Cell-culture laboratories grow small batches under control before they commit to a large plant. They need a benchtop bioreactor control system with glass vessels. One tower holds temperature, stirring, gas, acidity, oxygen and level, and runs one vessel while the other is cleaned. The small vessel serves general cultures and the large one delicate cells. Three liquids are dosed automatically. Staff carry a closed vessel to the autoclave and back, and must see the culture. Nothing may open a path for germs. Spills happen, and the tower is wiped with 70% ethanol.

The laboratory supplies four gases, tap water, an open drain and one 120 V outlet. Its electrodes are 12 mm with PG13.5 nuts. The operating screen is a 15 inch panel computer of 3.2 kg with a VESA 75 back.

| Need | Target or limit |
|---|---|
| Yearly volume | 300 systems |
| Culture | 1.5 L and 3 L, a fifth of each vessel left free |
| Bench for tower and running vessel, screen aside | 550 mm deep, 500 mm wide |
| Gas and water supply | up to 0.7 bar |
| Gas flow | 0.2 to 4 L/min |
| Stirring | up to 400 rpm |
| Warm-up of 3 L, 20 to 37 °C | 30 min |
| Current | 8 A |
| Sterilising | steam at 121 °C, chamber 750 mm high |
| Empty vessel | 20 kg |
| Screen | stays where put, moves with 30 N |
| Factory cost | 9,000 dollars, with 50,000 dollars of tooling in all |

**Design reasoning**

## What the glass and its clamps must hold

The worst case is full supply pressure behind a blocked outlet.

- Large headplate: 0.07 MPa × π × 85² = 1,590 N, or 400 N on each of four screws.
- Large water jacket: 0.07 × π × 99.5² = 2,180 N, or 363 N on each of six nuts. The small one gives 1,530 N, or 383 N on each of four.
- An M6 screw turned by fingers to 1 N m pulls about 1 / (0.2 × 0.006) = 830 N. That covers the pressure and leaves about 430 N per headplate screw to squeeze the seal. Whether that closes the seal without tools has to be worked out from the rubber's stiffness.

## Where the vessel stands

| Choice | Taken | Alternative | Why it loses |
|---|---|---|---|
| Layout | L-shaped tower, vessel in the hollow | Plain box beside the vessel | The 240 mm base leaves 260 mm of the width, and the connections face the wall or hide behind the vessel |
| Stirring | Magnets through a closed cap on the lid | Stirrer plate below | 44 mm of steel, water and glass lie between the plate and the large culture |
| | | Shaft through a seal | A worn seal opens a path for germs |
| Temperature | Water jacket | Heating blanket | It hides the culture and cannot cool |
| Covers | Cast polyurethane | Injection moulding | Moulds for three large covers would use up the tooling money |

The rear cabinet carries gas, water and signals on one open side. The nose carries three pumps, the switch and the screen post. Either vessel fits the hollow.

## Keeping water away from mains

A steel splash guard roofs and walls the pump, heater and water manifold. Mains terminals lie outside it, and the heater's terminal end passes through a grommet. Leaks leave by four 10 mm holes in the floor. At 0.7 bar the cooling valve's 4 mm passage can feed about 5.5 L/min, which the jacket's relief valve lets out here if the drain blocks. The holes pass that with 12 mm of water standing, below the heater's terminal end at 21 mm; 6 mm holes would need 94 mm.

## Stirring without an opening

The motor lifts off for the autoclave. Its four magnets run round a 33 mm steel dome and pull four magnets inside. Magnet faces stand 7.4 mm apart. I estimate slip at 0.23 N m against 0.1 N m needed, still to be tested. The 50 W motor could give 50 / 52.4 = 0.95 N m at 500 rpm, so the magnets also limit overload.

Both vessels share shaft, bearings, rotor and cap. The small vessel has a 66 mm pitched impeller that slides over 125 mm. The large one has a 44.45 mm lift tube, which draws culture up and out through three ports.

## Warming, cooling and gas

The large jacket holds about 1.7 L up to the mouth of its overflow tube. Warming it with 3 L of culture takes 4.7 × 4.19 × 17 = 335 kJ, which is 11 min from a 500 W heater before losses. A 1,000 W heater would draw 8.3 A and break the current limit. A valve admits tap water for cooling. Jacket outlets have no valve, so no jacket is shut in the autoclave.

Four valves feed one gas gallery and a 0.1 to 5 L/min flow controller. The small vessel's exhaust rises through a water-cooled tube, so that condensate runs back before the filter. The large one breathes through a filter in its lid, and the condenser can be moved there.

## Closing glass against steel

Each O-ring is 4 mm cord in a 2.4 mm groove. With 0.8 mm left between glass and steel, the stretched cord is squeezed 19%. Rubber cushions spread the clamp load. The upper ring must be split, because the glass is wider both above and below the neck.

Jacket hoop stress is 0.07 × 90 / 4 = 1.6 MPa. The clamped flange governs: I estimate 6 MPa there, close to the usual 7 MPa for borosilicate, so a pressure test comes first. Scratched glass could still burst beside staff when a filter or the drain blocks, so two relief valves open below 0.7 bar. One hangs on the tower's gas outlet, ahead of the vessel's inlet filter, and blows off outside the tower. The other sits in the water manifold, where the jacket's return meets the tap water. The circulator pushes on from there, so this one must open lower by the pump's head. Both settings have to be worked out. The wall thickens by 2 mm toward each flange.

Headplates are 12 mm thick to take 11 mm port threads. The large base is 15.88 mm, because water passages are drilled through its edge; it has finger holds for lifting. The small base is 6.35 mm, with elbows welded below.

## A screen that stays put

The screen's weight turns the tilt joint with 31.4 N × 75 mm = 2.4 N m. Two nylon washers under a 950 N disc spring hold 2 × 950 × 0.25 × 8.7 mm = 4.1 N m. Pulling the lower edge out and up, 174 mm from the pivot, then takes (4.1 + 2.4) / 0.174 = 37 N. Friction that only just held the screen would need 28 N, with nothing left for wear. I choose the hold, so a torsion spring at the tilt joint must carry the 2.4 N m; near upright, friction alone then takes 4.1 / 0.174 = 24 N. The spring's wire, its wind-up over the whole tilt and the seats for its legs have to be worked out. Tipped right back, the screen's weight lies behind the joint and pulls the same way as the spring, so the force that brings it forward again is still to be tested.

## Materials and processes

| Pieces | Material | Process at 300 a year | What it asks of the shape |
|---|---|---|---|
| Chassis, panels | Steel DC01, mostly 1.52 mm | Laser, bend, spot weld, powder coat | One bend radius, reliefs |
| Covers, pump bezel | Polyurethane | Casting, paint | Even 4 mm wall |
| Pump door | Polycarbonate | Routing | Flat, round corners |
| Vessel bodies | Borosilicate 3.3 | Glass lathe, ground flanges | Rounded inside corners |
| Headplates, bases | Stainless 316L | Machining | Grooves open to a face |
| Clamp rings, links | Stainless 316L | Laser, then drill and tap | Stock plate |
| Housings, port fittings | Stainless 316L | Turning | Thread reliefs |
| Tubes | Stainless 316L | Sawing or bending, TIG welding | Straight ends |
| Cushions | EPDM | Moulding | Simple section |
| Screen arm, gas manifold, drive cup | Aluminium 6061-T6 | Turning or milling | Few set-ups |

Apart from bought stainless set screws, parts that touch culture are glass, 316L, PTFE, EPDM or silicone. Pumps, valves, flow controller, heater, circulator, power supply, motor, screen, couplings, bearings and filters are bought.

## Order of assembly

1. Press in the fasteners and weld the chassis.
2. Fit water parts inside the guard, mains parts outside it, and gas parts and the screen post on the deck.
3. Lay harnesses and hoses; test earthing and leaks.
4. Fit bezel, pumps, covers, arm and screen.
5. Set seal, glass, cushion and rings on each base.
6. Fit the condenser to the small vessel's headplate. Build each drive, screw it to its headplate, add tubes and impeller, and clamp the lid.
7. Add the condenser's hose and filter.

## Check against the brief

| Target | Verdict |
|---|---|
| 300 a year | Not shown: the processes suit it, and only the cast covers and rubber cushions need moulds, but machine hours and suppliers' capacity have to be worked out |
| 1.5 L and 3 L, a fifth free | Met: the vessels hold 2.3 L and 4.0 L, leaving 35% and 25% |
| Bench 550 × 500 mm | Met without leads, at 497 × 445 mm over screws and couplings. A straight motor plug would stand 65 mm out of the side, which makes 492 mm before its cable bends. The angled plug stands 43 mm out and sends its cable along the side, so the width with it is 427 + 43 = 470 mm. The M12 leads get angled plugs too. Width with all other leads and hoses in, and depth with the mains plug in, are to be tested |
| 0.7 bar | To be tested, flange stress first |
| Gas 0.2 to 4 L/min | Within the controller's range; flow through filter and sparger to be tested |
| 400 rpm | Motor reaches 500 rpm; magnet slip to be tested |
| Warm-up in 30 min | To be tested: 11 min of heater energy, but heat must cross the glass, and the overflow tube ends 119 mm above the culture's floor, while 3 L stand about 190 mm deep. The heat flow has to be calculated first, and the tube lengthened if it falls short |
| 8 A | Met: a 500 W heater and a 150 W supply at 90% efficiency draw 667 W / 120 V = 5.6 A |
| Steam, 750 mm chamber | Height met, about 640 mm with the condenser on the large vessel; sterility to be tested |
| 20 kg | To be tested: about 17 kg estimated for the large vessel |
| Screen stays, 30 N | Hold met by calculation; swivel estimated at 21 N; upward tilt missed at 37 N, and lifting at more than 31 N; return from full tilt to be tested |
| Level | Missed on the large vessel, which has no level probe in the model; its spare port must take one |
| Spills, 70% ethanol | Open: a spill can run in through the 0.75 mm gap round the screen post, and past the screen's two 4.2 mm cables in their 10 mm grommet; both need a seal. Painted covers and polycarbonate door are to be tested with ethanol |
| Cost and tooling | Not costed: parts, labour and moulds must be priced before release; cast covers, laser-cut plate and shared drive parts serve it |

Weak spots, of which I accept the first two; the last stays open until the arm is changed:

- The lift impeller's ports are covered only from 2.9 L, so the large vessel cannot start a batch with much less.
- The screen reaches about 160 mm past the tower's closed side.
- The screen's lower edge clears the top cover by only 1 mm, and the arm must be lifted, with more than the screen's own 31 N, before the screen tips down. The stop collar must sit 30 mm higher on the post, so that the arm rests where the screen tips freely. Up there the top cover stops the screen's swing at other angles, so the swivel's limits and the length of the screen's cable have to be worked out first.

The model that follows still lacks the tilt spring, the raised collar, the large vessel's level probe and the seals round the screen's post and cables. All must be in it before release.

design.py (build123d, millimetres) builds the pieces and their assembly, and ends with product, the parts list, where each made piece names the folder of its shop programs. Its other words: bodies: what moves as one, the first standing still; joins: how the copies of a body hold; joints: a tree, each at 0 in the pose drawn; stops: copies that meet at the end of a range; order: each copy with the way it comes from, and how far; show: about six seconds of the product at work; beside: lies by the product; yearly: how many are made in a year; spec: the ratings, loads, sizes and flows of such a product; harnesses: wires and cables with their ends, holds and runs, cut to length. Part 1 of 4:

FILE: design.py
"""Benchtop bioreactor: a control tower with touch screen and three feed pumps, and two water-jacketed glass vessels."""
from contextlib import contextmanager
from math import acos, asin, atan2, cos, degrees, hypot, radians, sin, sqrt, tan
from types import SimpleNamespace

from build123d import *


X, Y, Z, NX, NY, NZ = (1, 0, 0), (0, 1, 0), (0, 0, 1), (-1, 0, 0), (0, -1, 0), (0, 0, -1)

# Threads: major diameter, pitch
M3, M4, M5, M6, M8, M10 = (3, 0.5), (4, 0.7), (5, 0.8), (6, 1), (8, 1.25), (10, 1.5)
M8F, M12F, M14F, M16F, M18F, M24F = (8, 0.75), (12, 1), (14, 1), (16, 1.5), (18, 1), (24, 1.5)
G18, PG = (9.73, 0.907), (20.4, 1.411)  # G1/8 and PG13.5

# Tower
SHEET, WALL, GAP = 1.52, 4, 0.5
WIDTH, FLOOR, SEAM, TOP = 425, 20, 490, 692
CABINET_X, FACE_X, COVE_R = 166, 192, 100
NOSE_Y, BEZEL_X, BROW_X, FRAME_X, NOSE_X = 290, 371, 408, 432, 487
RIDGE_X, SADDLE_X, SADDLE_Z, SADDLE_R, EDGE_R, LEAN_Z, LEAN_IN = 153, 265, 505, 90, 8, 625, 14
DECK = 486
PUMP_Y, PUMP_ZS, PUMP_SIZE, PUMP_DEPTH, PUMP_SCREW = (NOSE_Y + WIDTH) / 2, (126, 240, 354), 68, 34, 27
CHEEK, NOTCH_X, NOTCH_H, BAY_BELOW, BAY_ABOVE = 14, 448, 57, 58, 40
GAS_X, GAS_ZS, GAS_OUT = 26, (517, 540, 563, 586), (72, 579)
PROBE_SOCKETS, BLANKS = ((110, 521), (144, 521)), ((110, 560), (144, 560))
TEMP_SOCKET, MOTOR_SOCKET, LEVEL_SOCKETS = (52, 451), (127, 451), ((52, 413), (89.5, 413), (127, 413))
WATER_XS, WATER_LOW, WATER_HIGH = (45, 82, 119), 70, 226
BULKHEADS = [(x, WATER_HIGH) for x in WATER_XS] + [(WATER_XS[2], WATER_LOW)]
PANEL_XS, PANEL_ZS, PANEL_SCREWS, PANEL_SEAM, PANEL_LAP = (15, 149), (26, 255), ((26, 33), (138, 33)), 0.8, 11
JAMB_X, JAMB_ZS, NOSE_SCREW_ZS, SEAM_SCREW = 177, (44, 462), (60, 428), 8
HOOD_YS, HOOD_X, HOOD_Z = (80, 345), 200, 503
FEET = ((26, 24), (26, 399), (160, 24), (400, 320), (400, 395))
BOARD_AT, BOARD_SIZE, BOARD_T = (10, 90, 310), (180, 120), 1.6
BOARD_HOLES = [(u, v) for u in (5, 90, 175) for v in (5, 115)]
SUPPLY_AT, SUPPLY_PITCH, RELAY_AT, RELAY_PITCH = (360, 315), 78, (320, 175), 47.6  # y, z on the rear wall
RELAY_FOOT, INLET_AT, EARTH_AT = 2.5, (390, 110), (345, 100)
CIRCULATOR_AT, CIRCULATOR_PITCH, HEATER_AT, HEATER_PITCH = (140, 200), 72, (60, 198), 50  # x, y on the floor
GUARD_Y, GUARD_Z, GUARD_END, GUARD_HOLE, HEATER_AXIS = 280, 285, 225, (36, 140), 35  # the splash guard round the wet bay
MFC_AT, MFC_PITCH, DECK_HOLES, GROMMET_HOLE = (72, 200), 60, ((125, 110), (315, 385)), 32  # x, y on the deck
GAS_BLOCK, GAS_VALVE_Y, GALLERY_X = ((6, WALL + SHEET, 503), (44.1, WALL + SHEET + 50.8, 600)), 36, 15
WATER_BLOCK, WATER_VALVE_Y, WATER_TEE_Y, GALLERY_Z = ((30, 2 * SHEET, 92 - 41.275), (100, 2 * SHEET + 63.5, 92)), 51, 23, 62
GAS_SCREWS, WATER_SCREWS, MANIFOLD_GRIP = ((38, 528.5), (38, 574.5)), ((36, 86), (94, 86)), 50.8  # x, z

# Pump door
DOOR_T, DOOR_YS, DOOR_ZS, DOOR_AXIS = 4, (NOSE_Y + 3, 404), (69, 393), (481, 399)
DOOR_BLOCK_W, DOOR_BLOCK_H, DOOR_SCREW_YS, CATCH = 11.112, 15.875, (-14, -22), (NOSE_Y + 8.5, 197)
CORNER_DX, CORNER_DY = NOSE_X - DOOR_AXIS[0], WIDTH - CHEEK - DOOR_AXIS[1]
DOOR_OPEN = degrees(atan2(CORNER_DY, CORNER_DX) + acos((CORNER_DX + GAP + DOOR_T) / hypot(CORNER_DX, CORNER_DY)))

# Screen arm
POST_AT, POST_D, POST_TOP = (268, 385), 25.4, 680
ARM_Z, ARM_H, ARM_STEP, ARM_REACH, ARM_TURN, ARM_D, ARM_END_D = 604, 44.45, 17, 38, 35, 44, 32
SWIVEL_AT = (POST_AT[0] + ARM_REACH * cos(radians(ARM_TURN)), POST_AT[1] + ARM_REACH * sin(radians(ARM_TURN)))
WASHER, KNUCKLE_W, PIVOT, BRACKET_T, BRACKET_REACH = 1.6, 25.4, (23, 20), 2.66, 40
TILT_WASHER_D, TILT_WASHER_T, WASHER_SEAT, TAB, TAB_ZS = 24, 2, 1.2, 12, (3, -28)
DISC_T, DISC_H = 0.9, 1  # disc springs 1.25 high when free press with 950 N
SWIVELS, TILT_UP = (-49.8, 109.8), 138  # the screen swings each way until it meets the top cover, and tips back until it lies on the arm
TILT_DOWN, TILT_LIFT = 25, 30  # to tip down, the arm is first raised on the post
POST_PLATE_T = 4.76
VESA, SCREEN_DROP, SCREEN, SCREEN_BOW, WINDOW = 75, 25, (360, 268), 5, (310, 230)
HUMP_Z, SHELL_Z, SCREEN_SEAM, SCREEN_T = -3, 16, 44, 51  # from the mounting face
HUMP_W, HUMP_TOP, SCREEN_TURN = 270, 101, -2
SOCKET_BAY, SCREEN_SOCKET = 150, (30, -70, 12)
CLIP_Z, CLIP_H, CLIP_EYE, CABLE_HOLE_X, CABLE_HOLE = 555, 26, 19, 303, 14

# Vessels; floors: the ports that end on a floor, with the hole in it for a thermowell or a 12 mm electrode
ELECTRODE_HOLE, PORT_FLOOR, FLOOR_SEAL = 12.4, 10.2, 2
FRONT = SimpleNamespace(at=(253, -172), turn=15, base_r=105, flat=88, base_z=44, base_t=6.35, upper_t=6.35, studs=(45, 135, 225, 315), split=0,
                        jacket_r=78, neck_r=65, lip_r=76, bottom=70, shoulder=246, lid_z=295, lid_r=92, port_r=48, first_port=-150, riser_top=217,
                        ports=(M12F, M16F, M16F, M16F, M16F, PG, M16F, M16F, M16F, PG), floors={4: 6.4, 5: ELECTRODE_HOLE, 9: ELECTRODE_HOLE})
REAR = SimpleNamespace(at=(322, 122), turn=56, base_r=120, flat=109, base_z=21, base_t=15.88, upper_t=7.94, studs=(0, 60, 120, 180, 240, 300), split=30,
                       jacket_r=94, neck_r=78, lip_r=91, bottom=45, shoulder=222, lid_z=311, lid_r=110, port_r=60, first_port=-157, riser_top=168,
                       ports=(PG, M16F, PG, M16F, M16F, M16F, M16F, M16F, M16F, PG), floors={})
GLASS, FLANGE_T, FLANGE_W, LIP_T = 4, 9, 9, 10
SWELL, SWELL_H = 2, 25
CUSHION, SQUEEZE, SEAL_GAP = 2, 0.45, 0.8
RING_T, LID_T, LINK_T, LINK_PITCH, RIM, FOOT_GAP, NECK_GAP = 6.35, 12, 3.04, 13, 8.5, 4, 3
LID_SCREWS, PIN_ANGLE, WATER_X, RISER_IN = (55, 145, 235, 325), 282, 24, 4
SEAL_CORD, SEAL_STRETCH, GROOVE_W, GROOVE_DEPTH = 4, 1.025, 4.763, 2.4  # stretched, an O-ring clings to its groove's inner wall
HOLD_R, HOLD_W, HOLD_DEPTH, HOLD_CORNER, HOLD_ANGLES = 102, 70, 10, 9.525, (150, 330)  # finger holds under the rear base
SPACERS, FOOT_PLATE_T = (27, 153, 207, 333), 3.04
ELBOW, ELBOW_Y = (19.05, 34), -FRONT.flat - 2  # the couplings' hexagons turn clear of the base's edge
BLOCK, BLOCK_SCREW_X = (102, 25.4, 22.225), 42
TUBE, TUBE_WALL, BEND_R = 6.35, 0.9, 16
# Tubes and their glands: 1/4 inch on the rear vessel, 3/16 inch on the front one
LARGE = SimpleNamespace(d=TUBE, wall=TUBE_WALL, bore=6.5, thread=M12F, cone=9.5, nut=(14.4, 15.4), grip=(5, 11.5), prefix="")
SMALL = SimpleNamespace(d=4.76, wall=0.8, bore=4.9, thread=M8F, cone=6.4, nut=(9.8, 12.2), grip=(6.5, 12), prefix="small ")
BARB_L, BARB_PITCH, BARB_DEPTH, HOSE_ON = 20, 5.5, 0.3, 12
PORT_LENGTH, PORT_SEAT, HEAD_D, HEAD_H, GLAND_Z = 11, 1.2, 21.8, 9, 16.5
GLAND_DEPTH, FERRULE_COLLAR = 9, 3.5  # a gland nut meets its ferrule with a full turn of thread left
INNER_PORT, TRIPLE_R = (40, -31), 3.7
SPARGER_ANGLE, VENT_AT, VENT_D, VENT_H, STUB_AT, STUB_H = 41, (67, 113), 9.525, 77, (44, 3), 39  # tubes welded into the rear headplate
SPARGER_R, SPARGER_Z, SPARGER_TOP = 19, 69, REAR.lid_z - LID_T / 2
IMPELLER_HUB_D, IMPELLER_H, BLADE_R, BLADE_T, BLADE_PITCH = 28, 28, 33, 1.21, 45
LIFT_D, LIFT_WALL, LIFT_ZS, LIFT_PORT_Z, LIFT_PORT_D = 44.45, 1.6, (100, 248), 223, 19.05

# Magnetic drive, heights above the headplate
BARREL_D, SHOULDER_D, SHOULDER_Z, SHOULDER_T = 37, 70, 86, 13
CAP_D, CAP_T, DOME_D, DOME_H, DOME_WALL = 66, 10, 33, 30, 1.5
FOOT_SCREW_R, CAP_SCREW_R, HOUSING_FOOT_T, FOOT_COLLAR_D, FOOT_COLLAR_H = 24, 27, 11, 44, 18
BEARING_ZS, BEARING_D, BEARING_W, SHAFT_D, SHAFT_END = (24, 73), 30, 9, 10, -55
ROTOR_Z, ROTOR_H, ROTOR_SCREW_Z = 88, 25, 4.5
# Four pairs of block magnets, their poles radial and alternating, slip at 0.23 N m; impeller and lip seal take 0.1 at 500 rpm
MAGNET_H, MAGNET_DEPTH = 15, 15.5
ROTOR_MAGNET = SimpleNamespace(size=(5, 8), r=9.3, slot=5.556, run=5.8)
CUP_MAGNET = SimpleNamespace(size=(6, 12), r=22.2, slot=6.35, run=10.2)
LIP_SEAL_D, LIP_SEAL_W, LIP_SEAL_Z = 25, 7, 16
MOTOR_AT, SLEEVE_H, MOTOR_SCREW_R = (240, 475), 58, 22
SLEEVE_D, SKIRT, KEY_ANGLE, KEY_DROP, KEY_SLOT, KEY_SLOT_H = 76, 14, 65, 7, 4.763, 10  # the motor's skirt, and the pin that keeps it from turning

# Condenser, lengths along its barrel
CLAMP_Z, KNEE_Z, LEAN, KNEE_R = 24, 48, 16, 38
VAPOUR_D, VAPOUR_WALL, JACKET_D, JACKET_WALL = 12.7, 1.2, 25.4, 1.2
JACKET_SPAN, STUB_PLACES, STUB_R, CAP_TOP = (30, 171), (42, 160), 23, 196
HOSE_GRIP, HOSE_R, HOSE_BEND, INLET_FILTER_L = 14, 50, 15, 32


def polar(r, angle, z=0):
    return (r * cos(radians(angle)), r * sin(radians(angle)), z)


def facing(at, way, across=None):
    """The place whose z axis points along way."""
    return Plane(origin=at, x_dir=across or (Y if abs(way[0]) > 0.99 else X if abs(way[0]) < 0.01 else Z), z_dir=way).location


def outline(*points, blend=fillet):
    """A face from corners (u, v) or (u, v, radius)."""
    with BuildSketch() as shape:
        Polygon(*[p[:2] for p in points], align=None)
        for u, v, size in (p for p in points if len(p) == 3 and p[2]):
            blend(shape.vertices().sort_by_distance((u, v, 0))[0], size)
    return shape.sketch


def turned(*points):
    """Revolves corners (diameter, z) or (diameter, z, chamfer) about z."""
    revolve(Plane.XZ * outline(*[(p[0] / 2, *p[1:]) for p in points], blend=chamfer), Axis.Z)


def block(low, high, mode=Mode.ADD):
    with Locations(low):
        Box(*(b - a for a, b in zip(low, high)), align=Align.MIN, mode=mode)


def rod(d, z0, z1, at=(0, 0), mode=Mode.ADD):
    with Locations((*at, (z0 + z1) / 2)):
        Cylinder(d / 2, z1 - z0, mode=mode)


def hexagon(flats, z0, z1, mode=Mode.ADD):
    with BuildSketch(Plane.XY.offset(z0)) as section:
        RegularPolygon(flats / 2, 6, major_radius=False)
    extrude(section.sketch, z1 - z0, mode=mode)


def hole(at, way, d, depth, **more):
    """A drilled hole; flat: a flat floor, ream: a fit, sink: the diameter of a countersink."""
    return dict(at=at, way=way, d=d, depth=depth, **more)


def tapped(at, way, thread, length, depth, **more):
    return hole(at, way, round(thread[0] - thread[1], 1), depth, thread=thread, length=length, **more)


def drilled(holes):
    cuts = []
    for h in holes:
        r, depth = h["d"] / 2, h["depth"]
        side = [(r, depth), (0, depth + (0 if h.get("flat") else r / tan(radians(59))))]
        if "thread" in h:
            major, length = h["thread"][0] / 2, h["length"]
            side = [(major, 0), (major, length), (r, length), *side]
        else:
            side = [(h["sink"] / 2, 0), (r, h["sink"] / 2 - r), *side] if "sink" in h else [(r, 0), *side]
        cuts.append(facing(h["at"], h["way"]) * Solid.revolve((Plane.XZ * outline((0, 0), *side)).face(), 360, Axis.Z))
    add(cuts, mode=Mode.SUBTRACT)


def pierced(plane, holes, reach=SHEET):
    """Round holes {diameter: places} through the wall that lies on plane."""
    with BuildSketch(plane) as pattern:
        for d, places in holes.items():
            with Locations(*places):
                Circle(d / 2)
    extrude(pattern.sketch, reach, both=True, mode=Mode.SUBTRACT)


def flange(start, end, out, up, height, relief=False):
    """Bends a leg up from the plate. start to end is the outer corner, out the way that the leg's outside looks."""
    side = Plane(origin=(Vector(start) + Vector(end)) / 2, x_dir=out, z_dir=Vector(out).cross(Vector(up)))
    half, r = (Vector(end) - Vector(start)).length / 2, 2 * SHEET
    if relief:
        extrude(side * outline((-r - 1, 0), (9, 0), (9, SHEET), (-r - 1, SHEET)), half + 2, both=True, mode=Mode.SUBTRACT)
    extrude(side * outline((-r - 1, 0), (0, 0, r), (0, height), (-SHEET, height), (-SHEET, SHEET, SHEET), (-r - 1, SHEET)), half, both=True)


def side_plane(y):
    return Plane.XZ.offset(-y)


def centre_line(moves):
    """A tube's path from the origin up z, bending toward x: ("FEED", mm), ("TURN", degrees), ("BEND", degrees, radius). Gives its edges and its end."""
    here, edges = Location(), []
    for word, size, *radius in moves:
        if word == "FEED":
            edges.append(Edge.make_line(here.position, (here := here * Pos(0, 0, size)).position))
        elif word == "TURN":
            here = here * Rot(0, 0, size)
        else:
            arc = [here * Pos(radius[0], 0) * Rot(0, size * k / 2, 0) * Pos(-radius[0], 0) for k in range(3)]
            edges.append(Edge.make_three_point_arc(*[p.position for p in arc]))
            here = arc[2]
    return edges, here


def bent_tube(moves, d=TUBE, wall=TUBE_WALL, holes=()):
    with BuildPart() as tube:
        with BuildSketch():
            Circle(d / 2)
            Circle(d / 2 - wall, mode=Mode.SUBTRACT)
        sweep(path=Wire(centre_line(moves)[0]))
        if holes:
            drilled(holes)
    return tube.part


def straight_tube(length, d=TUBE, wall=TUBE_WALL, holes=()):
    with BuildPart() as tube:
        rod(d, 0, length)
        Hole(d / 2 - wall)
        if holes:
            drilled(holes)
    return tube.part


# ---- Tower: chassis, spot-welded from sheet ----

CLINCH, STANDOFF, BLIND_STANDOFF = 5.4, 4.2, 7.1
INSET = 3 * SHEET
PUMP_SCREWS = [(PUMP_Y + s * PUMP_SCREW, z + s * PUMP_SCREW) for z in PUMP_ZS for s in (-1, 1)]
STANDOFFS = [(BOARD_AT[1] + u, BOARD_AT[2] + v) for u, v in BOARD_HOLES]
SUPPLY_SCREWS = [(SUPPLY_AT[0], SUPPLY_AT[1] + s * SUPPLY_PITCH / 2) for s in (-1, 1)]
RELAY_SCREWS = [(RELAY_AT[0], RELAY_AT[1] + s * RELAY_PITCH / 2) for s in (-1, 1)]
FLOOR_SCREWS = [(at[0] + s * pitch / 2, at[1]) for at, pitch in ((CIRCULATOR_AT, CIRCULATOR_PITCH), (HEATER_AT, HEATER_PITCH)) for s in (-1, 1)]
MFC_SCREWS = [(MFC_AT[0], MFC_AT[1] + s * MFC_PITCH / 2) for s in (-1, 1)]
DRAINS = [(x, y) for x in (25, 105) for y in (90, GUARD_Y - 20)]  # a leak runs out under the tower
# Cover screws: the place on the cover's inner face, and the way out
SIDE_SCREWS = [((JAMB_X, WALL, z), NY) for z in JAMB_ZS] + [((BEZEL_X - SEAM_SCREW, NOSE_Y + WALL, z), NY) for z in NOSE_SCREW_ZS]
BEZEL_SCREWS = [((BEZEL_X + SEAM_SCREW, y, z), way) for y, way in ((NOSE_Y + WALL, NY), (WIDTH - WALL, Y)) for z in NOSE_SCREW_ZS]
HOOD_SCREWS = [((WALL, y, HOOD_Z), NX) for y in HOOD_YS] + [((HOOD_X, WIDTH - WALL, HOOD_Z), Y)]


def panel_outline(more=0):
    (x0, x1), (z0, z1) = PANEL_XS, PANEL_ZS
    return side_plane(0) * outline(*[(x, z, 1 + more) for x, z in ((x0 - more, z0 - more), (x1 + more, z0 - more), (x1 + more, z1 + more), (x0 - more, z1 + more))])


def make_cabinet():
    top = SEAM - GAP
    with BuildPart() as cabinet:
        block((0, 2 * SHEET, FLOOR), (SHEET, WIDTH - 2 * SHEET, top))
        flange((0, 0, FLOOR), (0, 0, top), NY, X, CABINET_X)
        flange((0, WIDTH, FLOOR), (0, WIDTH, top), Y, X, BEZEL_X - GAP)
        pierced(side_plane(0), {12.3: (TEMP_SOCKET, *LEVEL_SOCKETS), 20.3: [MOTOR_SOCKET]})
        extrude(panel_outline(PANEL_SEAM), -SHEET, mode=Mode.SUBTRACT)
        pierced(Plane.YZ, {STANDOFF: STANDOFFS, 3.5: SUPPLY_SCREWS, 4.5: RELAY_SCREWS, 4: [EARTH_AT]})
        with BuildSketch(Plane.YZ):  # mains inlet and vents
            with Locations(INLET_AT):
                Rectangle(28, 32)
            with Locations((SUPPLY_AT[0], 62), (SUPPLY_AT[0], 448)), GridLocations(12, 0, 8, 1):
                SlotOverall(30, 4, rotation=90)
        extrude(amount=SHEET, mode=Mode.SUBTRACT)
    return cabinet.part


def plate_plan(front):
    """The L that floor and deck share."""
    face, nose = FACE_X - WALL - 1, NOSE_Y + WALL + INSET
    return outline((INSET, INSET), (face - 2, INSET), (face - 2, nose, COVE_R + 8), (front, nose), (front, WIDTH - WALL - INSET),
                   (346, WIDTH - WALL - INSET), (346, WIDTH - INSET), (INSET, WIDTH - INSET))


def make_floor_pan():
    with BuildPart() as pan:
        extrude(Plane.XY.offset(FLOOR) * plate_plan(FRAME_X - INSET), SHEET)
        for start, end, out in (((SHEET, 20), (SHEET, 405), NX), ((20, WIDTH - SHEET), (340, WIDTH - SHEET), Y),
                                ((FRAME_X - SHEET, 304), (FRAME_X - SHEET, 411), X)):
            flange((*start, FLOOR), (*end, FLOOR), out, Z, 18)
        flange((40, 2 * SHEET, FLOOR), (124, 2 * SHEET, FLOOR), NY, Z, 18, relief=True)
        flange((JAMB_X - 8, WALL, FLOOR), (JAMB_X + 8, WALL, FLOOR), NY, Z, 33, relief=True)
        pierced(side_plane(WALL), {CLINCH: [(JAMB_X, JAMB_ZS[0])]})
        pierced(Plane.XY.offset(FLOOR), {CLINCH: FEET, 4.5: FLOOR_SCREWS, 10: DRAINS})
    return pan.part


def make_splash_guard():
    with BuildPart() as guard:  # roof and wall of the wet bay; all mains terminals lie outside it
        extrude(Plane.XY.offset(GUARD_Z - SHEET) * plate_plan(FRAME_X), SHEET)
        block((0, 0, 0), (GUARD_END, GUARD_Y - 2 * SHEET - 1, GUARD_Z), Mode.INTERSECT)
        flange((INSET, GUARD_Y, GUARD_Z), (GUARD_END, GUARD_Y, GUARD_Z), Y, NZ, GUARD_Z - FLOOR - SHEET)
        for start, end, out in (((SHEET, 20), (SHEET, GUARD_Y - 20), NX), ((20, SHEET), (CABINET_X - 6, SHEET), NY)):
            flange((*start, GUARD_Z), (*end, GUARD_Z), out, NZ, 18)
        block((SHEET, GUARD_Y - SHEET, FLOOR + 19), (INSET, GUARD_Y, GUARD_Z - 10))
        pierced(Plane.XY.offset(GUARD_Z), {GROMMET_HOLE: [GUARD_HOLE]})
        pierced(side_plane(GUARD_Y), {GROMMET_HOLE: [(HEATER_AT[0], FLOOR + SHEET + HEATER_AXIS)]})
    return guard.part


def make_deck():
    top, inner = DECK + SHEET, WALL + SHEET
    with BuildPart() as deck:
        extrude(Plane.XY.offset(DECK) * plate_plan(398), SHEET)
        for start, end, out in (((SHEET, 105), (SHEET, 320), NX), ((20, WIDTH - SHEET), (175, WIDTH - SHEET), Y), ((225, WIDTH - SHEET), (340, WIDTH - SHEET), Y),
                                ((356, NOSE_Y + inner), (398, NOSE_Y + inner), NY)):
            flange((*start, top), (*end, top), out, NZ, 18)
        flange((JAMB_X - 8, WALL, top), (JAMB_X + 8, WALL, top), NY, NZ, 34, relief=True)
        flange((9, WALL, DECK), (JAMB_X - 11, WALL, DECK), NY, Z, 118, relief=True)  # the gas panel
        for y in HOOD_YS:
            flange((WALL, y - 10, DECK), (WALL, y + 10, DECK), NX, Z, 26, relief=True)
        flange((HOOD_X - 10, WIDTH - WALL, DECK), (HOOD_X + 10, WIDTH - WALL, DECK), Y, Z, 26, relief=True)
        pierced(side_plane(WALL), {13.5: [(GAS_X, z) for z in GAS_ZS], BLIND_STANDOFF: GAS_SCREWS, 12.3: (GAS_OUT, *PROBE_SOCKETS, *BLANKS), CLINCH: [(JAMB_X, JAMB_ZS[1])]})
        pierced(Plane.YZ.offset(WALL), {CLINCH: [(y, HOOD_Z) for y in HOOD_YS]})
        pierced(side_plane(WIDTH - WALL), {CLINCH: [(HOOD_X, HOOD_Z)]})
        pierced(Plane.XY.offset(DECK), {GROMMET_HOLE: DECK_HOLES, 4.5: MFC_SCREWS, 10.5: [POST_AT]})
    return deck.part


def make_nose_frame():
    left, right, top, back = NOSE_Y + WALL, WIDTH - WALL, 410, 352
    with BuildPart() as frame:
        block((FRAME_X - SHEET, left + 2 * SHEET, FLOOR), (FRAME_X, right - 2 * SHEET, top))
        for y, out in ((left, NY), (right, Y)):
            flange((FRAME_X, y, FLOOR), (FRAME_X, y, top), out, NX, FRAME_X - back)
        block((back, left, top), (398, left + SHEET, DECK - 2))
        block((back, right - SHEET, top), (398, right, 440))
        for (x, y, z), _ in SIDE_SCREWS[2:] + BEZEL_SCREWS:
            pierced(side_plane(y), {CLINCH: [(x, z)]})
        pierced(Plane.YZ.offset(FRAME_X), {44: [(PUMP_Y, z) for z in PUMP_ZS], CLINCH: PUMP_SCREWS})
    return frame.part


def make_post_plate():
    with BuildPart() as plate:  # carries the post's moment out to the deck's flanges
        extrude(outline((228, NOSE_Y + 9, 5), (396, NOSE_Y + 9, 5), (396, WIDTH - 5, 5), (228, WIDTH - 5, 5)), POST_PLATE_T)
        pierced(Plane.XY, {10.5: [POST_AT], GROMMET_HOLE + 6: DECK_HOLES[1:]}, POST_PLATE_T)
    return plate.part


def make_coupling_plate():
    with BuildPart() as plate:  # spot-welded behind the cabinet's window, it carries the couplings and the water manifold
        block((PANEL_XS[0] - PANEL_LAP, SHEET, FLOOR), (PANEL_XS[1] + PANEL_LAP, 2 * SHEET, PANEL_ZS[1] + PANEL_LAP))
        pierced(side_plane(SHEET), {12.3: BULKHEADS, 21: [(x, WATER_LOW) for x in WATER_XS[:2]], BLIND_STANDOFF: WATER_SCREWS, CLINCH: PANEL_SCREWS})
    return plate.part


def make_water_panel():
    with BuildPart() as panel:  # lies flush in the window
        extrude(panel_outline(), -SHEET)
        pierced(side_plane(0), {22: BULKHEADS[:2], 26.5: [*BULKHEADS[2:], *((x, WATER_LOW) for x in WATER_XS[:2])], 4.5: PANEL_SCREWS})
    return panel.part


# ---- Tower: covers, cast in rigid polyurethane ----

def screw_seats(screws):
    places = [(tuple(Vector(at) + WALL * Vector(out)), tuple(-Vector(out))) for at, out in screws]
    return [hole(at, way, 5.3, WALL + 0.5) for at, way in places] + [hole(at, way, 10, 1.5, flat=True) for at, way in places]


def hood_sides(inset):
    """The L of the top cover; both sides lean in toward the top."""
    face, near, far = FACE_X - inset, inset, WIDTH - inset
    with BuildPart() as sides:
        extrude(outline((-9, near), (face, near), (face, NOSE_Y + inset, COVE_R + inset), (NOSE_X, NOSE_Y + inset), (NOSE_X, far), (-9, far)), TOP)
        extrude(Plane.YZ * outline((near, 0), (near, LEAN_Z, 100), (near + LEAN_IN, TOP), (far - LEAN_IN, TOP), (far, LEAN_Z, 100), (far, 0)), NOSE_X, both=True, mode=Mode.INTERSECT)
        fillet([e for e in sides.edges().filter_by_position(Axis.X, face - 0.1, face + 0.1) if e.center().Y < near + LEAN_IN], EDGE_R + 2 - inset)
    return sides.part


def hood_body(inset):
    """The top cover's outside, or the room in it."""
    low = SEAM - 20
    with BuildPart() as body:
        with BuildSketch(Plane.XZ):
            add(outline((0, low), (0, LEAN_Z, 300), (5, TOP, 12), (RIDGE_X, TOP, 20), (SADDLE_X, SADDLE_Z, SADDLE_R), (BROW_X - 8, SADDLE_Z, 10), (BROW_X + 11, low)))
            if inset:
                offset(amount=-inset)
        extrude(amount=-WIDTH)
        add(hood_sides(inset), mode=Mode.INTERSECT)
        creases = [e for e in body.edges() if e.center().Z > low + inset + 1
                   and (pair := [f.normal_at(e @ 0.5) for f in body.faces() if e in f.edges()])[0].dot(pair[1]) < 0.99]
        fillet(creases, EDGE_R - inset)
    return body.part


def make_top_cover():
    with BuildPart() as cover:
        add(hood_body(0))
        add(hood_body(WALL), mode=Mode.SUBTRACT)
        split(bisect_by=Plane.XY.offset(SEAM))
        extrude(side_plane(0) * outline((12, SEAM - 1), (164, SEAM - 1), (164, 600, 6), (12, 600, 6)), -WALL, mode=Mode.SUBTRACT)
        rod(POST_D + 1.5, SEAM, TOP, POST_AT, Mode.SUBTRACT)
        rod(CABLE_HOLE, SEAM, TOP, (CABLE_HOLE_X, POST_AT[1]), Mode.SUBTRACT)
        drilled(screw_seats(HOOD_SCREWS))
    return cover.part


def make_side_cover():
    start, end = CABINET_X + 1, BEZEL_X - GAP
    with BuildPart() as cover:
        extrude(Plane.XY.offset(FLOOR) * outline((start, 0), (FACE_X, 0, 7), (FACE_X, NOSE_Y, COVE_R), (end, NOSE_Y), (end, NOSE_Y + WALL),
                                                (FACE_X - WALL, NOSE_Y + WALL, COVE_R + WALL), (FACE_X - WALL, WALL, 3), (start, WALL)), SEAM - GAP - FLOOR)
        drilled(screw_seats(SIDE_SCREWS))
    return cover.part


SLOPE_FOOT = (443, 429)
SLOPE = Plane(origin=((BROW_X + SLOPE_FOOT[0]) / 2, 0, (SEAM - GAP + SLOPE_FOOT[1]) / 2), x_dir=Y, z_dir=(SEAM - GAP - SLOPE_FOOT[1], 0, SLOPE_FOOT[0] - BROW_X))
SWITCH_Y, SWITCH_CUT, SWITCH_GUARD_T = 396, (22, 30), 1
BEZEL_PLAY = 0.3  # a side, over the nose frame
HEEL = (DOOR_AXIS[0] - 13, DOOR_AXIS[1] - 4)


def bezel_core(side):
    """Hollows brow, chin, cheeks and shelves from behind to an even wall, and leaves bosses for hinge pins and magnet"""
    with BuildPart() as core:
        with BuildSketch(side_plane(NOSE_Y + WALL - BEZEL_PLAY)):
            add(side)
            offset(amount=-WALL)
        extrude(amount=NOSE_Y - WIDTH + 2 * (WALL - BEZEL_PLAY))
        block((FRAME_X, 0, 0), (NOSE_X, WIDTH, SLOPE_FOOT[1] + WALL), Mode.INTERSECT)
        for z in PUMP_ZS:
            block((FRAME_X, NOSE_Y + CHEEK - WALL, z - BAY_BELOW - WALL), (NOSE_X, WIDTH - CHEEK + WALL, z + BAY_ABOVE + WALL), Mode.SUBTRACT)
        block((HEEL[0] - WALL, HEEL[1] - WALL, HINGE_ZS[0]), (NOSE_X, WIDTH - CHEEK + WALL, HINGE_ZS[1]), Mode.SUBTRACT)
        block((DOOR_AXIS[0] - 6, DOOR_AXIS[1] - 6, 0), (NOSE_X, DOOR_AXIS[1] + 6, SEAM), Mode.SUBTRACT)
        block((NOSE_X - WALL - 2, NOSE_Y, CATCH[1] - 6), (NOSE_X, NOSE_Y + CHEEK, CATCH[1] + 6), Mode.SUBTRACT)
    return core.part


def make_pump_bezel():
    top = SEAM - GAP
    with BuildPart() as bezel:
        notches = [p for z in PUMP_ZS[::-1] for p in ((NOSE_X, z + NOTCH_H / 2 + 4, 7), (NOTCH_X, z + NOTCH_H / 2, 4), (NOTCH_X, z - NOTCH_H / 2, 4), (NOSE_X, z - NOTCH_H / 2 - 4, 7))]
        side = outline((BEZEL_X, top), (BROW_X, top), (*SLOPE_FOOT, 4), (NOSE_X, 419, 7), *notches, (NOSE_X, 58, 7), (442, 46, 4), (440, FLOOR), (BEZEL_X, FLOOR))
        extrude(side_plane(NOSE_Y) * side, NOSE_Y - WIDTH)
        rims = bezel.faces().filter_by(Axis.Y).edges()
        fillet([e for e in rims if e.center().X > BROW_X], 3)
        extrude(side_plane(NOSE_Y + WALL - BEZEL_PLAY) * outline((BEZEL_X, top), (BROW_X - 4.6, top), (FRAME_X, 440), (FRAME_X, FLOOR), (BEZEL_X, FLOOR)),
                NOSE_Y - WIDTH + 2 * (WALL - BEZEL_PLAY), mode=Mode.SUBTRACT)
        add(bezel_core(side), mode=Mode.SUBTRACT)
        for z in PUMP_ZS:
            block((FRAME_X + WALL, NOSE_Y + CHEEK, z - BAY_BELOW), (NOSE_X, WIDTH - CHEEK, z + BAY_ABOVE), Mode.SUBTRACT)
            with Locations((FRAME_X, PUMP_Y, z)):
                Box(3 * WALL, PUMP_SIZE + 2, PUMP_SIZE + 2, mode=Mode.SUBTRACT)
        block((*HEEL, HINGE_ZS[0]), (NOSE_X, WIDTH - CHEEK, HINGE_ZS[1]), Mode.SUBTRACT)  # the door's heel swings in here
        with Locations(SLOPE.location * Pos(SWITCH_Y, 0)):
            Box(*SWITCH_CUT, 3 * WALL, mode=Mode.SUBTRACT)
        with BuildSketch(SLOPE), Locations((338, 0)):  # recess for the name plate
            RectangleRounded(72, 48, 4)
        extrude(amount=-0.6, mode=Mode.SUBTRACT)
        drilled(BEZEL_HOLES)
    return bezel.part


HINGE_ZS = (PUMP_ZS[0] - BAY_BELOW, PUMP_ZS[2] + BAY_ABOVE)
BEZEL_HOLES = [*screw_seats(BEZEL_SCREWS), hole((NOSE_X, *CATCH), NX, 6.3, 3, flat=True),
               hole((*DOOR_AXIS, 55), Z, 4.4, 14), hole((*DOOR_AXIS, 422), NZ, 4.4, 29)]
DOOR_HOLES = [hole((NOSE_X + GAP, *CATCH), X, 6.1, 2.5, flat=True)]
DOOR_BLOCK_ZS = (HINGE_ZS[0], HINGE_ZS[1] - DOOR_BLOCK_H - 1)
DOOR_SCREW_HOLES = [hole((NOSE_X + GAP + DOOR_T, DOOR_AXIS[1] + y, z + DOOR_BLOCK_H / 2), NX, 3.4, DOOR_T + 1) for z in DOOR_BLOCK_ZS for y in DOOR_SCREW_YS]
DOOR_BLOCK_HOLES = [hole((0, 0, DOOR_BLOCK_H), NZ, 3.97, DOOR_BLOCK_H + 1, ream=True),
                    *(tapped((CORNER_DX + GAP, y, DOOR_BLOCK_H / 2), NX, M3, 7.5, 9) for y in DOOR_SCREW_YS)]


def make_pump_door():
    (y0, y1), (z0, z1) = DOOR_YS, DOOR_ZS
    with BuildPart() as door:
        extrude(Plane.YZ.offset(NOSE_X + GAP) * outline((y0, z0, 5), (y1, z0, 5), (y1, z1, 5), (y0, z1, 5)), DOOR_T)
        drilled(DOOR_HOLES + DOOR_SCREW_HOLES)
    return door.part


def make_door_block():
    with BuildPart() as pivot:
        block((CORNER_DX + GAP - DOOR_BLOCK_W, DOOR_SCREW_YS[1] - 4, 0), (CORNER_DX + GAP, 4.5, DOOR_BLOCK_H))
        drilled(DOOR_BLOCK_HOLES)
    return pivot.part


# ---- Tower: manifolds and board ----

def pipe_port(at, way, depth=12):
    return tapped(at, way, G18, 8, depth)


def fixing_holes(places, front, back):
    """A manifold is screwed from behind onto blind standoffs in its panel, so that its ports only have to seal."""
    sunk = round(back - front - MANIFOLD_GRIP, 1)
    return [h for x, z in places for h in (hole((x, front, z), Y, 7.5, 12, flat=True), hole((x, front, z), Y, 4.5, (back - front) / 2),
                                           hole((x, back, z), NY, 4.5, (back - front) / 2 + 1), hole((x, back, z), NY, 7.5, sunk, flat=True)) if h["depth"]]


(_, GAS_Y0, GAS_Z0), (GAS_X1, GAS_Y1, GAS_Z1) = GAS_BLOCK
(WATER_X0, WATER_Y0, _), (WATER_X1, WATER_Y1, WATER_Z1) = WATER_BLOCK
VALVE_DEPTH, INLET_COLLAR = 22, 2  # the inlets' collars pass the panel and seal on the block
# Each gas enters the side of its valve's cavity, and leaves by the seat in the floor into one gallery
GAS_HOLES = [*(h for z in GAS_ZS for h in (tapped((GAS_X1, GAS_VALVE_Y, z), NX, M14F, 10, VALVE_DEPTH, flat=True), hole((GAS_X1 - VALVE_DEPTH, GAS_VALVE_Y, z), NX, 4, 6),
                                           pipe_port((GAS_X, GAS_Y0, z), Y), hole((GAS_X, GAS_Y0, z), Y, 4, 26))),
             pipe_port((GALLERY_X, GAS_VALVE_Y, GAS_Z1), NZ, 50), pipe_port((GALLERY_X, GAS_VALVE_Y, GAS_Z0), Z, 50), *fixing_holes(GAS_SCREWS, GAS_Y0, GAS_Y1)]
# Mains water feeds the condenser and the jacket loop, each through its own valve; both overflow into the open drain
WATER_HOLES = [*(h for x in WATER_XS[:2] for h in (pipe_port((x, WATER_Y0, WATER_LOW), Y, 26), pipe_port((x, WATER_TEE_Y, WATER_Z1), NZ, 20))),
               tapped((WATER_XS[1], WATER_VALVE_Y, WATER_Z1), NZ, M14F, 10, VALVE_DEPTH, flat=True), hole((WATER_XS[1], WATER_VALVE_Y, WATER_Z1 - VALVE_DEPTH), NZ, 4, 6),
               hole((WATER_XS[1], WATER_Y0, WATER_LOW + 1.5), Y, 5.5, 43), hole((WATER_XS[0], WATER_Y1, WATER_LOW - 2.5), NY, 5, 39),
               pipe_port((WATER_XS[0], WATER_Y1, WATER_LOW - 2.5), NY, 20), pipe_port((WATER_X1, WATER_VALVE_Y, GALLERY_Z), NX, 57),
               pipe_port((WATER_X0, WATER_VALVE_Y, GALLERY_Z), X, 14), *fixing_holes(WATER_SCREWS, WATER_Y0, WATER_Y1)]  # the relief valve's port meets the gallery's end


def make_gas_manifold():
    with BuildPart() as manifold:
        block(*GAS_BLOCK)
        drilled(GAS_HOLES)
    return manifold.part


def make_water_manifold():
    with BuildPart() as manifold:
        block(*WATER_BLOCK)
        drilled(WATER_HOLES)
    return manifold.part


def make_control_board():
    with BuildPart() as board:
        block((0, 0, 0), (*BOARD_SIZE, BOARD_T))
        with Locations(*BOARD_HOLES):
            Hole(1.6)
    return board.part


# ---- Screen arm ----

POST_H, POST_BORE = POST_TOP - DECK - SHEET, POST_D + 0.2
COLLAR_H, ARM_SCREW_Z, ARM_SINK = 9, 9, 12.5
COLLAR_HOLES = [tapped((0, ARM_D / 2, COLLAR_H / 2), NY, M5, 11, 13)]
ARM_HOLES = [hole((ARM_REACH, 0, ARM_H), NZ, 8.2, ARM_H - ARM_STEP + 1), hole((ARM_REACH, 0, ARM_STEP), Z, 17, ARM_SINK, flat=True), tapped((0, ARM_D / 2, ARM_SCREW_Z), NY, M6, 11, 13)]
KNUCKLE_HOLES = [hole((PIVOT[0], -KNUCKLE_W / 2, PIVOT[1]), Y, 8.2, KNUCKLE_W + 1), tapped((0, 0, 0), Z, M8, 11.5, 13.5)]
WASHER_SEATS = [hole((PIVOT[0], s * KNUCKLE_W / 2, PIVOT[1]), (0, -s, 0), TILT_WASHER_D + 0.5, WASHER_SEAT, flat=True) for s in (-1, 1)]
JAW = KNUCKLE_W / 2 - WASHER_SEAT + TILT_WASHER_T
# The screen plate meets the knuckle's chin just before the screen would pinch its cable on the post
CHIN = tuple(Vector(PIVOT) + polar(BRACKET_REACH, -TILT_DOWN) + polar(11, -90 - TILT_DOWN))[:2]
KNUCKLE_SIDE = [(-17, 0), (26, 0), CHIN, (36, PIVOT[1] + 13, 12), (17, PIVOT[1] + 13, 10), (-17, 12, 3)]
VESA_HOLES = [(u * VESA / 2, v * VESA / 2 - SCREEN_DROP) for u in (-1, 1) for v in (-1, 1)]  # VESA 75


def make_post():
    with BuildPart() as post:
        turned((0, 0), (POST_D, 0, 0.3), (POST_D, POST_H, 1), (0, POST_H))
        drilled(POST_HOLES)
    return post.part


POST_HOLES = [tapped((0, 0, 0), Z, M10, 21, 26)]


def make_stop_collar():
    with BuildPart() as collar:
        turned((POST_BORE, 0), (ARM_D, 0, 0.5), (ARM_D, COLLAR_H, 0.8), (POST_BORE, COLLAR_H))
        drilled(COLLAR_HOLES)
    return collar.part


def arm_plan():
    lean = degrees(acos((ARM_D - ARM_END_D) / 2 / ARM_REACH))
    (x0, y0, _), (x1, y1, _) = polar(ARM_D / 2, lean), polar(ARM_END_D / 2, lean)
    with BuildSketch() as plan:
        Circle(ARM_D / 2)
        add(outline((x0, -y0), (ARM_REACH + x1, -y1), (ARM_REACH + x1, y1), (x0, y0)))
        with Locations((ARM_REACH, 0)):
            Circle(ARM_END_D / 2)
    return plan.sketch


def make_swivel_arm():
    with BuildPart() as arm:
        extrude(Plane.XY.offset(ARM_STEP) * arm_plan(), ARM_H - ARM_STEP)
        rod(ARM_D, 0, ARM_STEP)
        Hole(POST_BORE / 2)
        drilled(ARM_HOLES)
    return arm.part


def make_thrust_washer():
    return ring(8.4 / 2, ARM_END_D / 2, WASHER)


def make_knuckle():
    with BuildPart() as knuckle:
        extrude(Plane.XZ * outline(*KNUCKLE_SIDE), KNUCKLE_W / 2, both=True)
        drilled(KNUCKLE_HOLES + WASHER_SEATS)
    return knuckle.part


def make_tilt_cheek():
    with BuildPart() as cheek:
        extrude(outline((BRACKET_REACH, 15), (-15, 15, 14), (-15, -7, 14), (BRACKET_REACH - 4, -40), (BRACKET_REACH, -40)), BRACKET_T)
        Hole(8.3 / 2)
        for z in TAB_ZS:
            block((BRACKET_REACH, z - TAB / 2, 0), (BRACKET_REACH + BRACKET_T - 0.3, z + TAB / 2, BRACKET_T))
    return cheek.part


def make_screen_plate():
    with BuildPart() as plate:
        with BuildSketch(), Locations((0, -SCREEN_DROP)):
            RectangleRounded(VESA + 14, VESA + 14, 7)
            with Locations(*[(s * (JAW + BRACKET_T / 2 + 0.1), SCREEN_DROP + z) for s in (-1, 1) for z in TAB_ZS]):  # the slots' play is outward
                Rectangle(BRACKET_T + 0.2, TAB + 0.2, mode=Mode.SUBTRACT)
        extrude(amount=BRACKET_T)
        with Locations(*VESA_HOLES):
            Hole(4.5 / 2)
    return plate.part


def make_cable_clip():
    with BuildPart() as clip:
        with BuildSketch():
            Circle(POST_D / 2 + 1.3)
            with Locations((CLIP_EYE, 0)):
                RectangleRounded(12.6, 12.2, 5)
            Circle(POST_D / 2 - 0.3, mode=Mode.SUBTRACT)
            with Locations((CLIP_EYE, 0)):
                Circle(4.6, mode=Mode.SUBTRACT)
                Rectangle(3, 9, align=(Align.CENTER, Align.MIN), mode=Mode.SUBTRACT)
            Rectangle(POST_D, 8, align=(Align.MAX, Align.CENTER), mode=Mode.SUBTRACT)
        extrude(amount=CLIP_H)
    return clip.part


# ---- Vessels: glass, base, clamp rings, headplate ----

SEAL_SINK = (GROOVE_DEPTH - SEAL_GAP) / 2
for v in (FRONT, REAR):
    v.foot, v.mouth = v.base_z + SEAL_GAP, v.lid_z - LID_T - SEAL_GAP
    v.low_ring = v.foot + FLANGE_T + CUSHION - SQUEEZE
    v.top_ring = v.mouth - LIP_T - CUSHION + SQUEEZE - v.upper_t
    v.stud_r, v.screw_r = v.base_r - RIM, v.lid_r - RIM
    v.base_seal, v.lid_seal = v.jacket_r + (SWELL + FLANGE_W) / 2, (v.neck_r + v.lip_r + 1) / 2  # each lies opposite its cushion, so that clamping does not bend the glass
    v.water_y = -sqrt(((v.neck_r + v.jacket_r - GLASS) / 2) ** 2 - WATER_X ** 2)
    v.port_places = [polar(v.port_r, v.first_port + 36 * k) for k in range(10)]
REAR.port_places.append(polar(*INNER_PORT))
REAR.ports += (M16F,)


def glass_profiles(v):
    """The outside, the culture room and the water jacket, as corners (r, z, radius)."""
    inner, dish, rim = v.neck_r - GLASS, v.neck_r - 22, v.jacket_r + FLANGE_W
    outside = [(0, v.foot), (rim, v.foot), (rim, v.foot + FLANGE_T, 1), (v.jacket_r + SWELL, v.foot + FLANGE_T, 2), (v.jacket_r, v.foot + FLANGE_T + SWELL_H),
               (v.jacket_r, v.shoulder - 10, 14), (v.neck_r, v.shoulder + 2, 8), (v.neck_r, v.mouth - LIP_T, 2), (v.lip_r, v.mouth - LIP_T, 1), (v.lip_r, v.mouth), (0, v.mouth)]
    room = [(0, v.bottom + GLASS), (inner, v.bottom + GLASS, dish), (inner, v.mouth - LIP_T - SWELL_H), (inner - SWELL, v.mouth - LIP_T - GLASS), (inner - SWELL, v.mouth + 2), (0, v.mouth + 2)]
    jacket = [(0, v.foot - 2), (v.jacket_r - GLASS, v.foot - 2), (v.jacket_r - GLASS, v.shoulder - 11, 4), (v.neck_r, v.shoulder - 11, 4), (v.neck_r, v.bottom, dish + GLASS), (0, v.bottom)]
    return outside, room, jacket


def glass(v):
    outside, *rooms = glass_profiles(v)
    with BuildPart() as body:
        revolve(Plane.XZ * outline(*outside), Axis.Z)
        for room in rooms:
            revolve(Plane.XZ * outline(*room), Axis.Z, mode=Mode.SUBTRACT)
    return body.part


def ring(inner, outer, thickness, half=False, clear=(), holes=()):
    with BuildPart() as plate:
        with BuildSketch():
            Circle(outer)
            Circle(inner, mode=Mode.SUBTRACT)
            if half:
                split(bisect_by=side_plane(0.25), keep=Keep.BOTTOM)
            for d, at in clear:
                with Locations(at):
                    Circle(d / 2, mode=Mode.SUBTRACT)
        extrude(amount=thickness)
        if holes:
            drilled(holes)
    return plate.part


def link_holes(r, t=RING_T):
    return [tapped((s * r, LINK_PITCH / 2, t), NZ, M3, t + 1, t + 2) for s in (-1, 1)]


def low_ring(v, spare=()):
    studs = [(6.6, polar(v.stud_r, a - v.split)) for a in v.studs if 0 < a - v.split < 180]
    return ring(v.jacket_r + FOOT_GAP, v.base_r, RING_T, True, studs + [(5, polar(v.stud_r, a)) for a in spare], link_holes(v.stud_r))


def top_ring_holes(v):
    t = v.upper_t
    screws = [tapped(polar(v.screw_r, a, t), NZ, M6, t + 2, t + 4) for a in LID_SCREWS[:2] if v is REAR]
    return [*link_holes(v.screw_r, t), *screws, hole(polar(v.screw_r, PIN_ANGLE - 180, t), NZ, 5.97, t + 1, ream=True)]


def top_ring(v):
    return ring(v.neck_r + NECK_GAP, v.lid_r, v.upper_t, True, [(6.6, polar(v.screw_r, a)) for a in LID_SCREWS[:2] if v is FRONT], top_ring_holes(v))


def base_holes(v):
    holes = [tapped(polar(v.stud_r, a), NZ, M6, v.base_t + 2, v.base_t + 4) for a in v.studs + (SPACERS if v is FRONT else ())]
    holes += [hole((-WATER_X, v.water_y, 0), NZ, 6.4, RISER_IN, flat=True), *(hole((s * WATER_X, v.water_y, 0), NZ, 5, 10) for s in (-1, 1))]  # the riser stands square on a shoulder
    if v is FRONT:
        return holes
    return holes + [h for s in (-1, 1) for h in (hole((s * WATER_X, -v.flat, -v.base_t / 2), Y, 6, v.flat + v.water_y + 1), tapped((s * BLOCK_SCREW_X, -v.flat, -v.base_t / 2), Y, M5, 9, 12))]


def flatted_disc(v, thickness, stock=0):
    with BuildPart() as plate:
        with BuildSketch():
            Circle(v.base_r)
            split(bisect_by=side_plane(-v.flat - stock), keep=Keep.BOTTOM)
        extrude(amount=-thickness)
    return plate.part


def groove(r, depth):
    return ring(r - GROOVE_W / 2, r + GROOVE_W / 2, depth)


def base_plate(v):
    with BuildPart() as plate:
        add(flatted_disc(v, v.base_t))
        add(groove(v.base_seal, -GROOVE_DEPTH), mode=Mode.SUBTRACT)
        if v is REAR:
            with BuildSketch(Plane.XY.offset(-v.base_t)), PolarLocations(v.base_r + HOLD_CORNER, 2, HOLD_ANGLES[0]):
                RectangleRounded(2 * (v.base_r + HOLD_CORNER - HOLD_R), HOLD_W, HOLD_CORNER)
            extrude(amount=HOLD_DEPTH, mode=Mode.SUBTRACT)
        drilled(base_holes(v))
    return plate.part

def headplate_holes(v):
    through = LID_T + 1
    holes = [hole(polar(v.screw_r, PIN_ANGLE), NZ, 6.3, through), hole((0, 0, 0), NZ, 29, 1.6, flat=True)]
    for k, (at, thread) in enumerate(zip(v.port_places, v.ports)):
        if k in v.floors:
            holes += [tapped(at, NZ, thread, PORT_FLOOR - 2.3, PORT_FLOOR, flat=True), hole(at, NZ, v.floors[k], through)]
        else:
            holes += [hole(at, NZ, round(thread[0] * 2) / 2 + 4, PORT_SEAT, flat=True), tapped(at, NZ, thread, LID_T + 3, LID_T + 6)]
    if v is REAR:
        holes += [hole(polar(*at), NZ, d, through) for at, d in (((v.port_r, SPARGER_ANGLE), 6.4), (STUB_AT, 6.4), (VENT_AT, 9.6))]
        return holes + [tapped((0, 0, 0), NZ, M24F, LID_T + 3, LID_T + 6), *(hole(polar(v.screw_r, a), NZ, 6.6, through) for a in LID_SCREWS)]
    return holes + [hole((0, 0, 0), NZ, 24, through), *(tapped(polar(FOOT_SCREW_R, a), NZ, M5, 7, 9) for a in QUARTERS),
                    *(tapped(polar(v.screw_r, a, -LID_T), Z, M6, 8, 9.5) for a in LID_SCREWS)]


def headplate_blank(v):
    with BuildPart() as plate:
        turned((0, -LID_T), (2 * v.lid_r, -LID_T, 0.5), (2 * v.lid_r, 0, 0.8), (0, 0))
    return plate.part


def headplate(v):
    with BuildPart() as plate:
        add(headplate_blank(v))
        add(Pos(0, 0, -LID_T) * groove(v.lid_seal, GROOVE_DEPTH), mode=Mode.SUBTRACT)
        drilled(headplate_holes(v))
    return plate.part


QUARTERS, CAP_ANGLES = (5, 95, 185, 275), (20, 110, 200, 290)
SINK = 6.8  # takes an M3 countersunk head
FOOT_PLATE_HOLES = [hole(polar(FRONT.stud_r, a, -FOOT_PLATE_T), Z, 3.4, 4, sink=SINK) for a in SPACERS]
LINK_HOLES = [hole((0, s * LINK_PITCH / 2, LINK_T), NZ, 3.4, 4, sink=SINK) for s in (-1, 1)]


def make_front_glass():
    return glass(FRONT)


def make_rear_glass():
    return glass(REAR)


def make_front_base():
    return base_plate(FRONT)


def make_rear_base():
    return base_plate(REAR)


def make_foot_plate():
    with BuildPart() as plate:
        add(flatted_disc(FRONT, FOOT_PLATE_T))
        drilled(FOOT_PLATE_HOLES)
    return plate.part


def foot_cushion_section(v):
    """Its collar fills the gap between glass and lower ring, so that the studs centre the glass clear of the riser"""
    bore, collar, rim = v.jacket_r + SWELL + 0.1, v.jacket_r + FOOT_GAP - 0.1, v.jacket_r + FLANGE_W
    return [(bore, -CUSHION, 2), (rim, -CUSHION), (rim, 0), (collar, 0), (collar, 2), (bore + 0.8, 3.5), (bore, 3.5)]


def lip_cushion_section(v):
    """A channel round the upper ring's bore. The ring squeezes its crest onto the neck, and so stays up when the headplate is off"""
    bore, back, ledge, t = v.neck_r + 0.5, v.neck_r + NECK_GAP, v.neck_r + 7, v.upper_t
    return [(bore, -2.5), (ledge, -2.5), (ledge, 0), (back, 0), (back, t), (v.lip_r, t), (v.lip_r, t + CUSHION), (bore, t + CUSHION, 1.5), (v.neck_r - SQUEEZE, t / 2)]


def cushion(section):
    with BuildPart() as rubber:
        revolve(Plane.XZ * outline(*section), Axis.Z)
    return rubber.part


def make_front_foot_cushion():
    return cushion(foot_cushion_section(FRONT))


def make_rear_foot_cushion():
    return cushion(foot_cushion_section(REAR))


def make_front_lip_cushion():
    return cushion(lip_cushion_section(FRONT))


def make_rear_lip_cushion():
    return cushion(lip_cushion_section(REAR))


def make_front_lower_ring():
    return low_ring(FRONT, spare=(22, 158))


def make_rear_lower_ring():
    return low_ring(REAR)


def make_front_upper_ring():
    return top_ring(FRONT)


def make_rear_upper_ring():
    return top_ring(REAR)


def make_front_headplate():
    return headplate(FRONT)


def make_rear_headplate():
    return headplate(REAR)


def make_front_riser():
    return straight_tube(FRONT.riser_top - FRONT.base_z + RISER_IN)


def make_rear_riser():
    return straight_tube(REAR.riser_top - REAR.base_z + RISER_IN)


def make_link_plate():
    with BuildPart() as link:
        with BuildSketch():
            RectangleRounded(13, 2 * LINK_PITCH, 1)
        extrude(amount=LINK_T)
        drilled(LINK_HOLES)
    return link.part


def stub(thread, length, shoulder=0):
    """Corners of a threaded end under z = 0, with its chamfer, and its relief under the shoulder."""
    d, pitch = thread
    root = round(d - 1.4 * pitch, 1)
    return [(d, -length, 0.7 * pitch), (d, shoulder - 2), (root, shoulder - 2), (root, shoulder)]


SPACER_D, SPACER_STUD, SPACER_H = 9.525, 6, FRONT.base_z - FRONT.base_t - FOOT_PLATE_T
SPACER_HOLES = [tapped((0, 0, SPACER_H), NZ, M3, 7, 9)]
ELBOW_HOLES = [pipe_port((0, 0, -ELBOW[0] / 2), Y, ELBOW[1] - 6), hole((0, FRONT.water_y - ELBOW_Y, 0), NZ, 6, 9)]
BLOCK_HOLES = [h for s in (-1, 1) for h in (pipe_port((s * WATER_X, -BLOCK[1], 0), Y), hole((s * WATER_X, -BLOCK[1], 0), Y, 6, 26), hole((s * WATER_X, 0, 0), NY, 12, PORT_SEAT, flat=True),
                                            hole((s * BLOCK_SCREW_X, -BLOCK[1], 0), Y, 5.5, 26), hole((s * BLOCK_SCREW_X, -BLOCK[1], 0), Y, 10, 8, flat=True))]
NUT_HOLES = [tapped((0, 0, 13), NZ, M6, 15, 17)]
SHORT_SCREW, LONG_SCREW = 25, 32
NUT_GRIP, SCREW_GRIP = (4, 13), (7, 15)  # knurled from, to


def make_spacer():
    with BuildPart() as spacer:
        turned((0, -SPACER_STUD), *stub(M6, SPACER_STUD), (SPACER_D, 0), (SPACER_D, SPACER_H, 0.3), (0, SPACER_H))
        drilled(SPACER_HOLES)
    return spacer.part
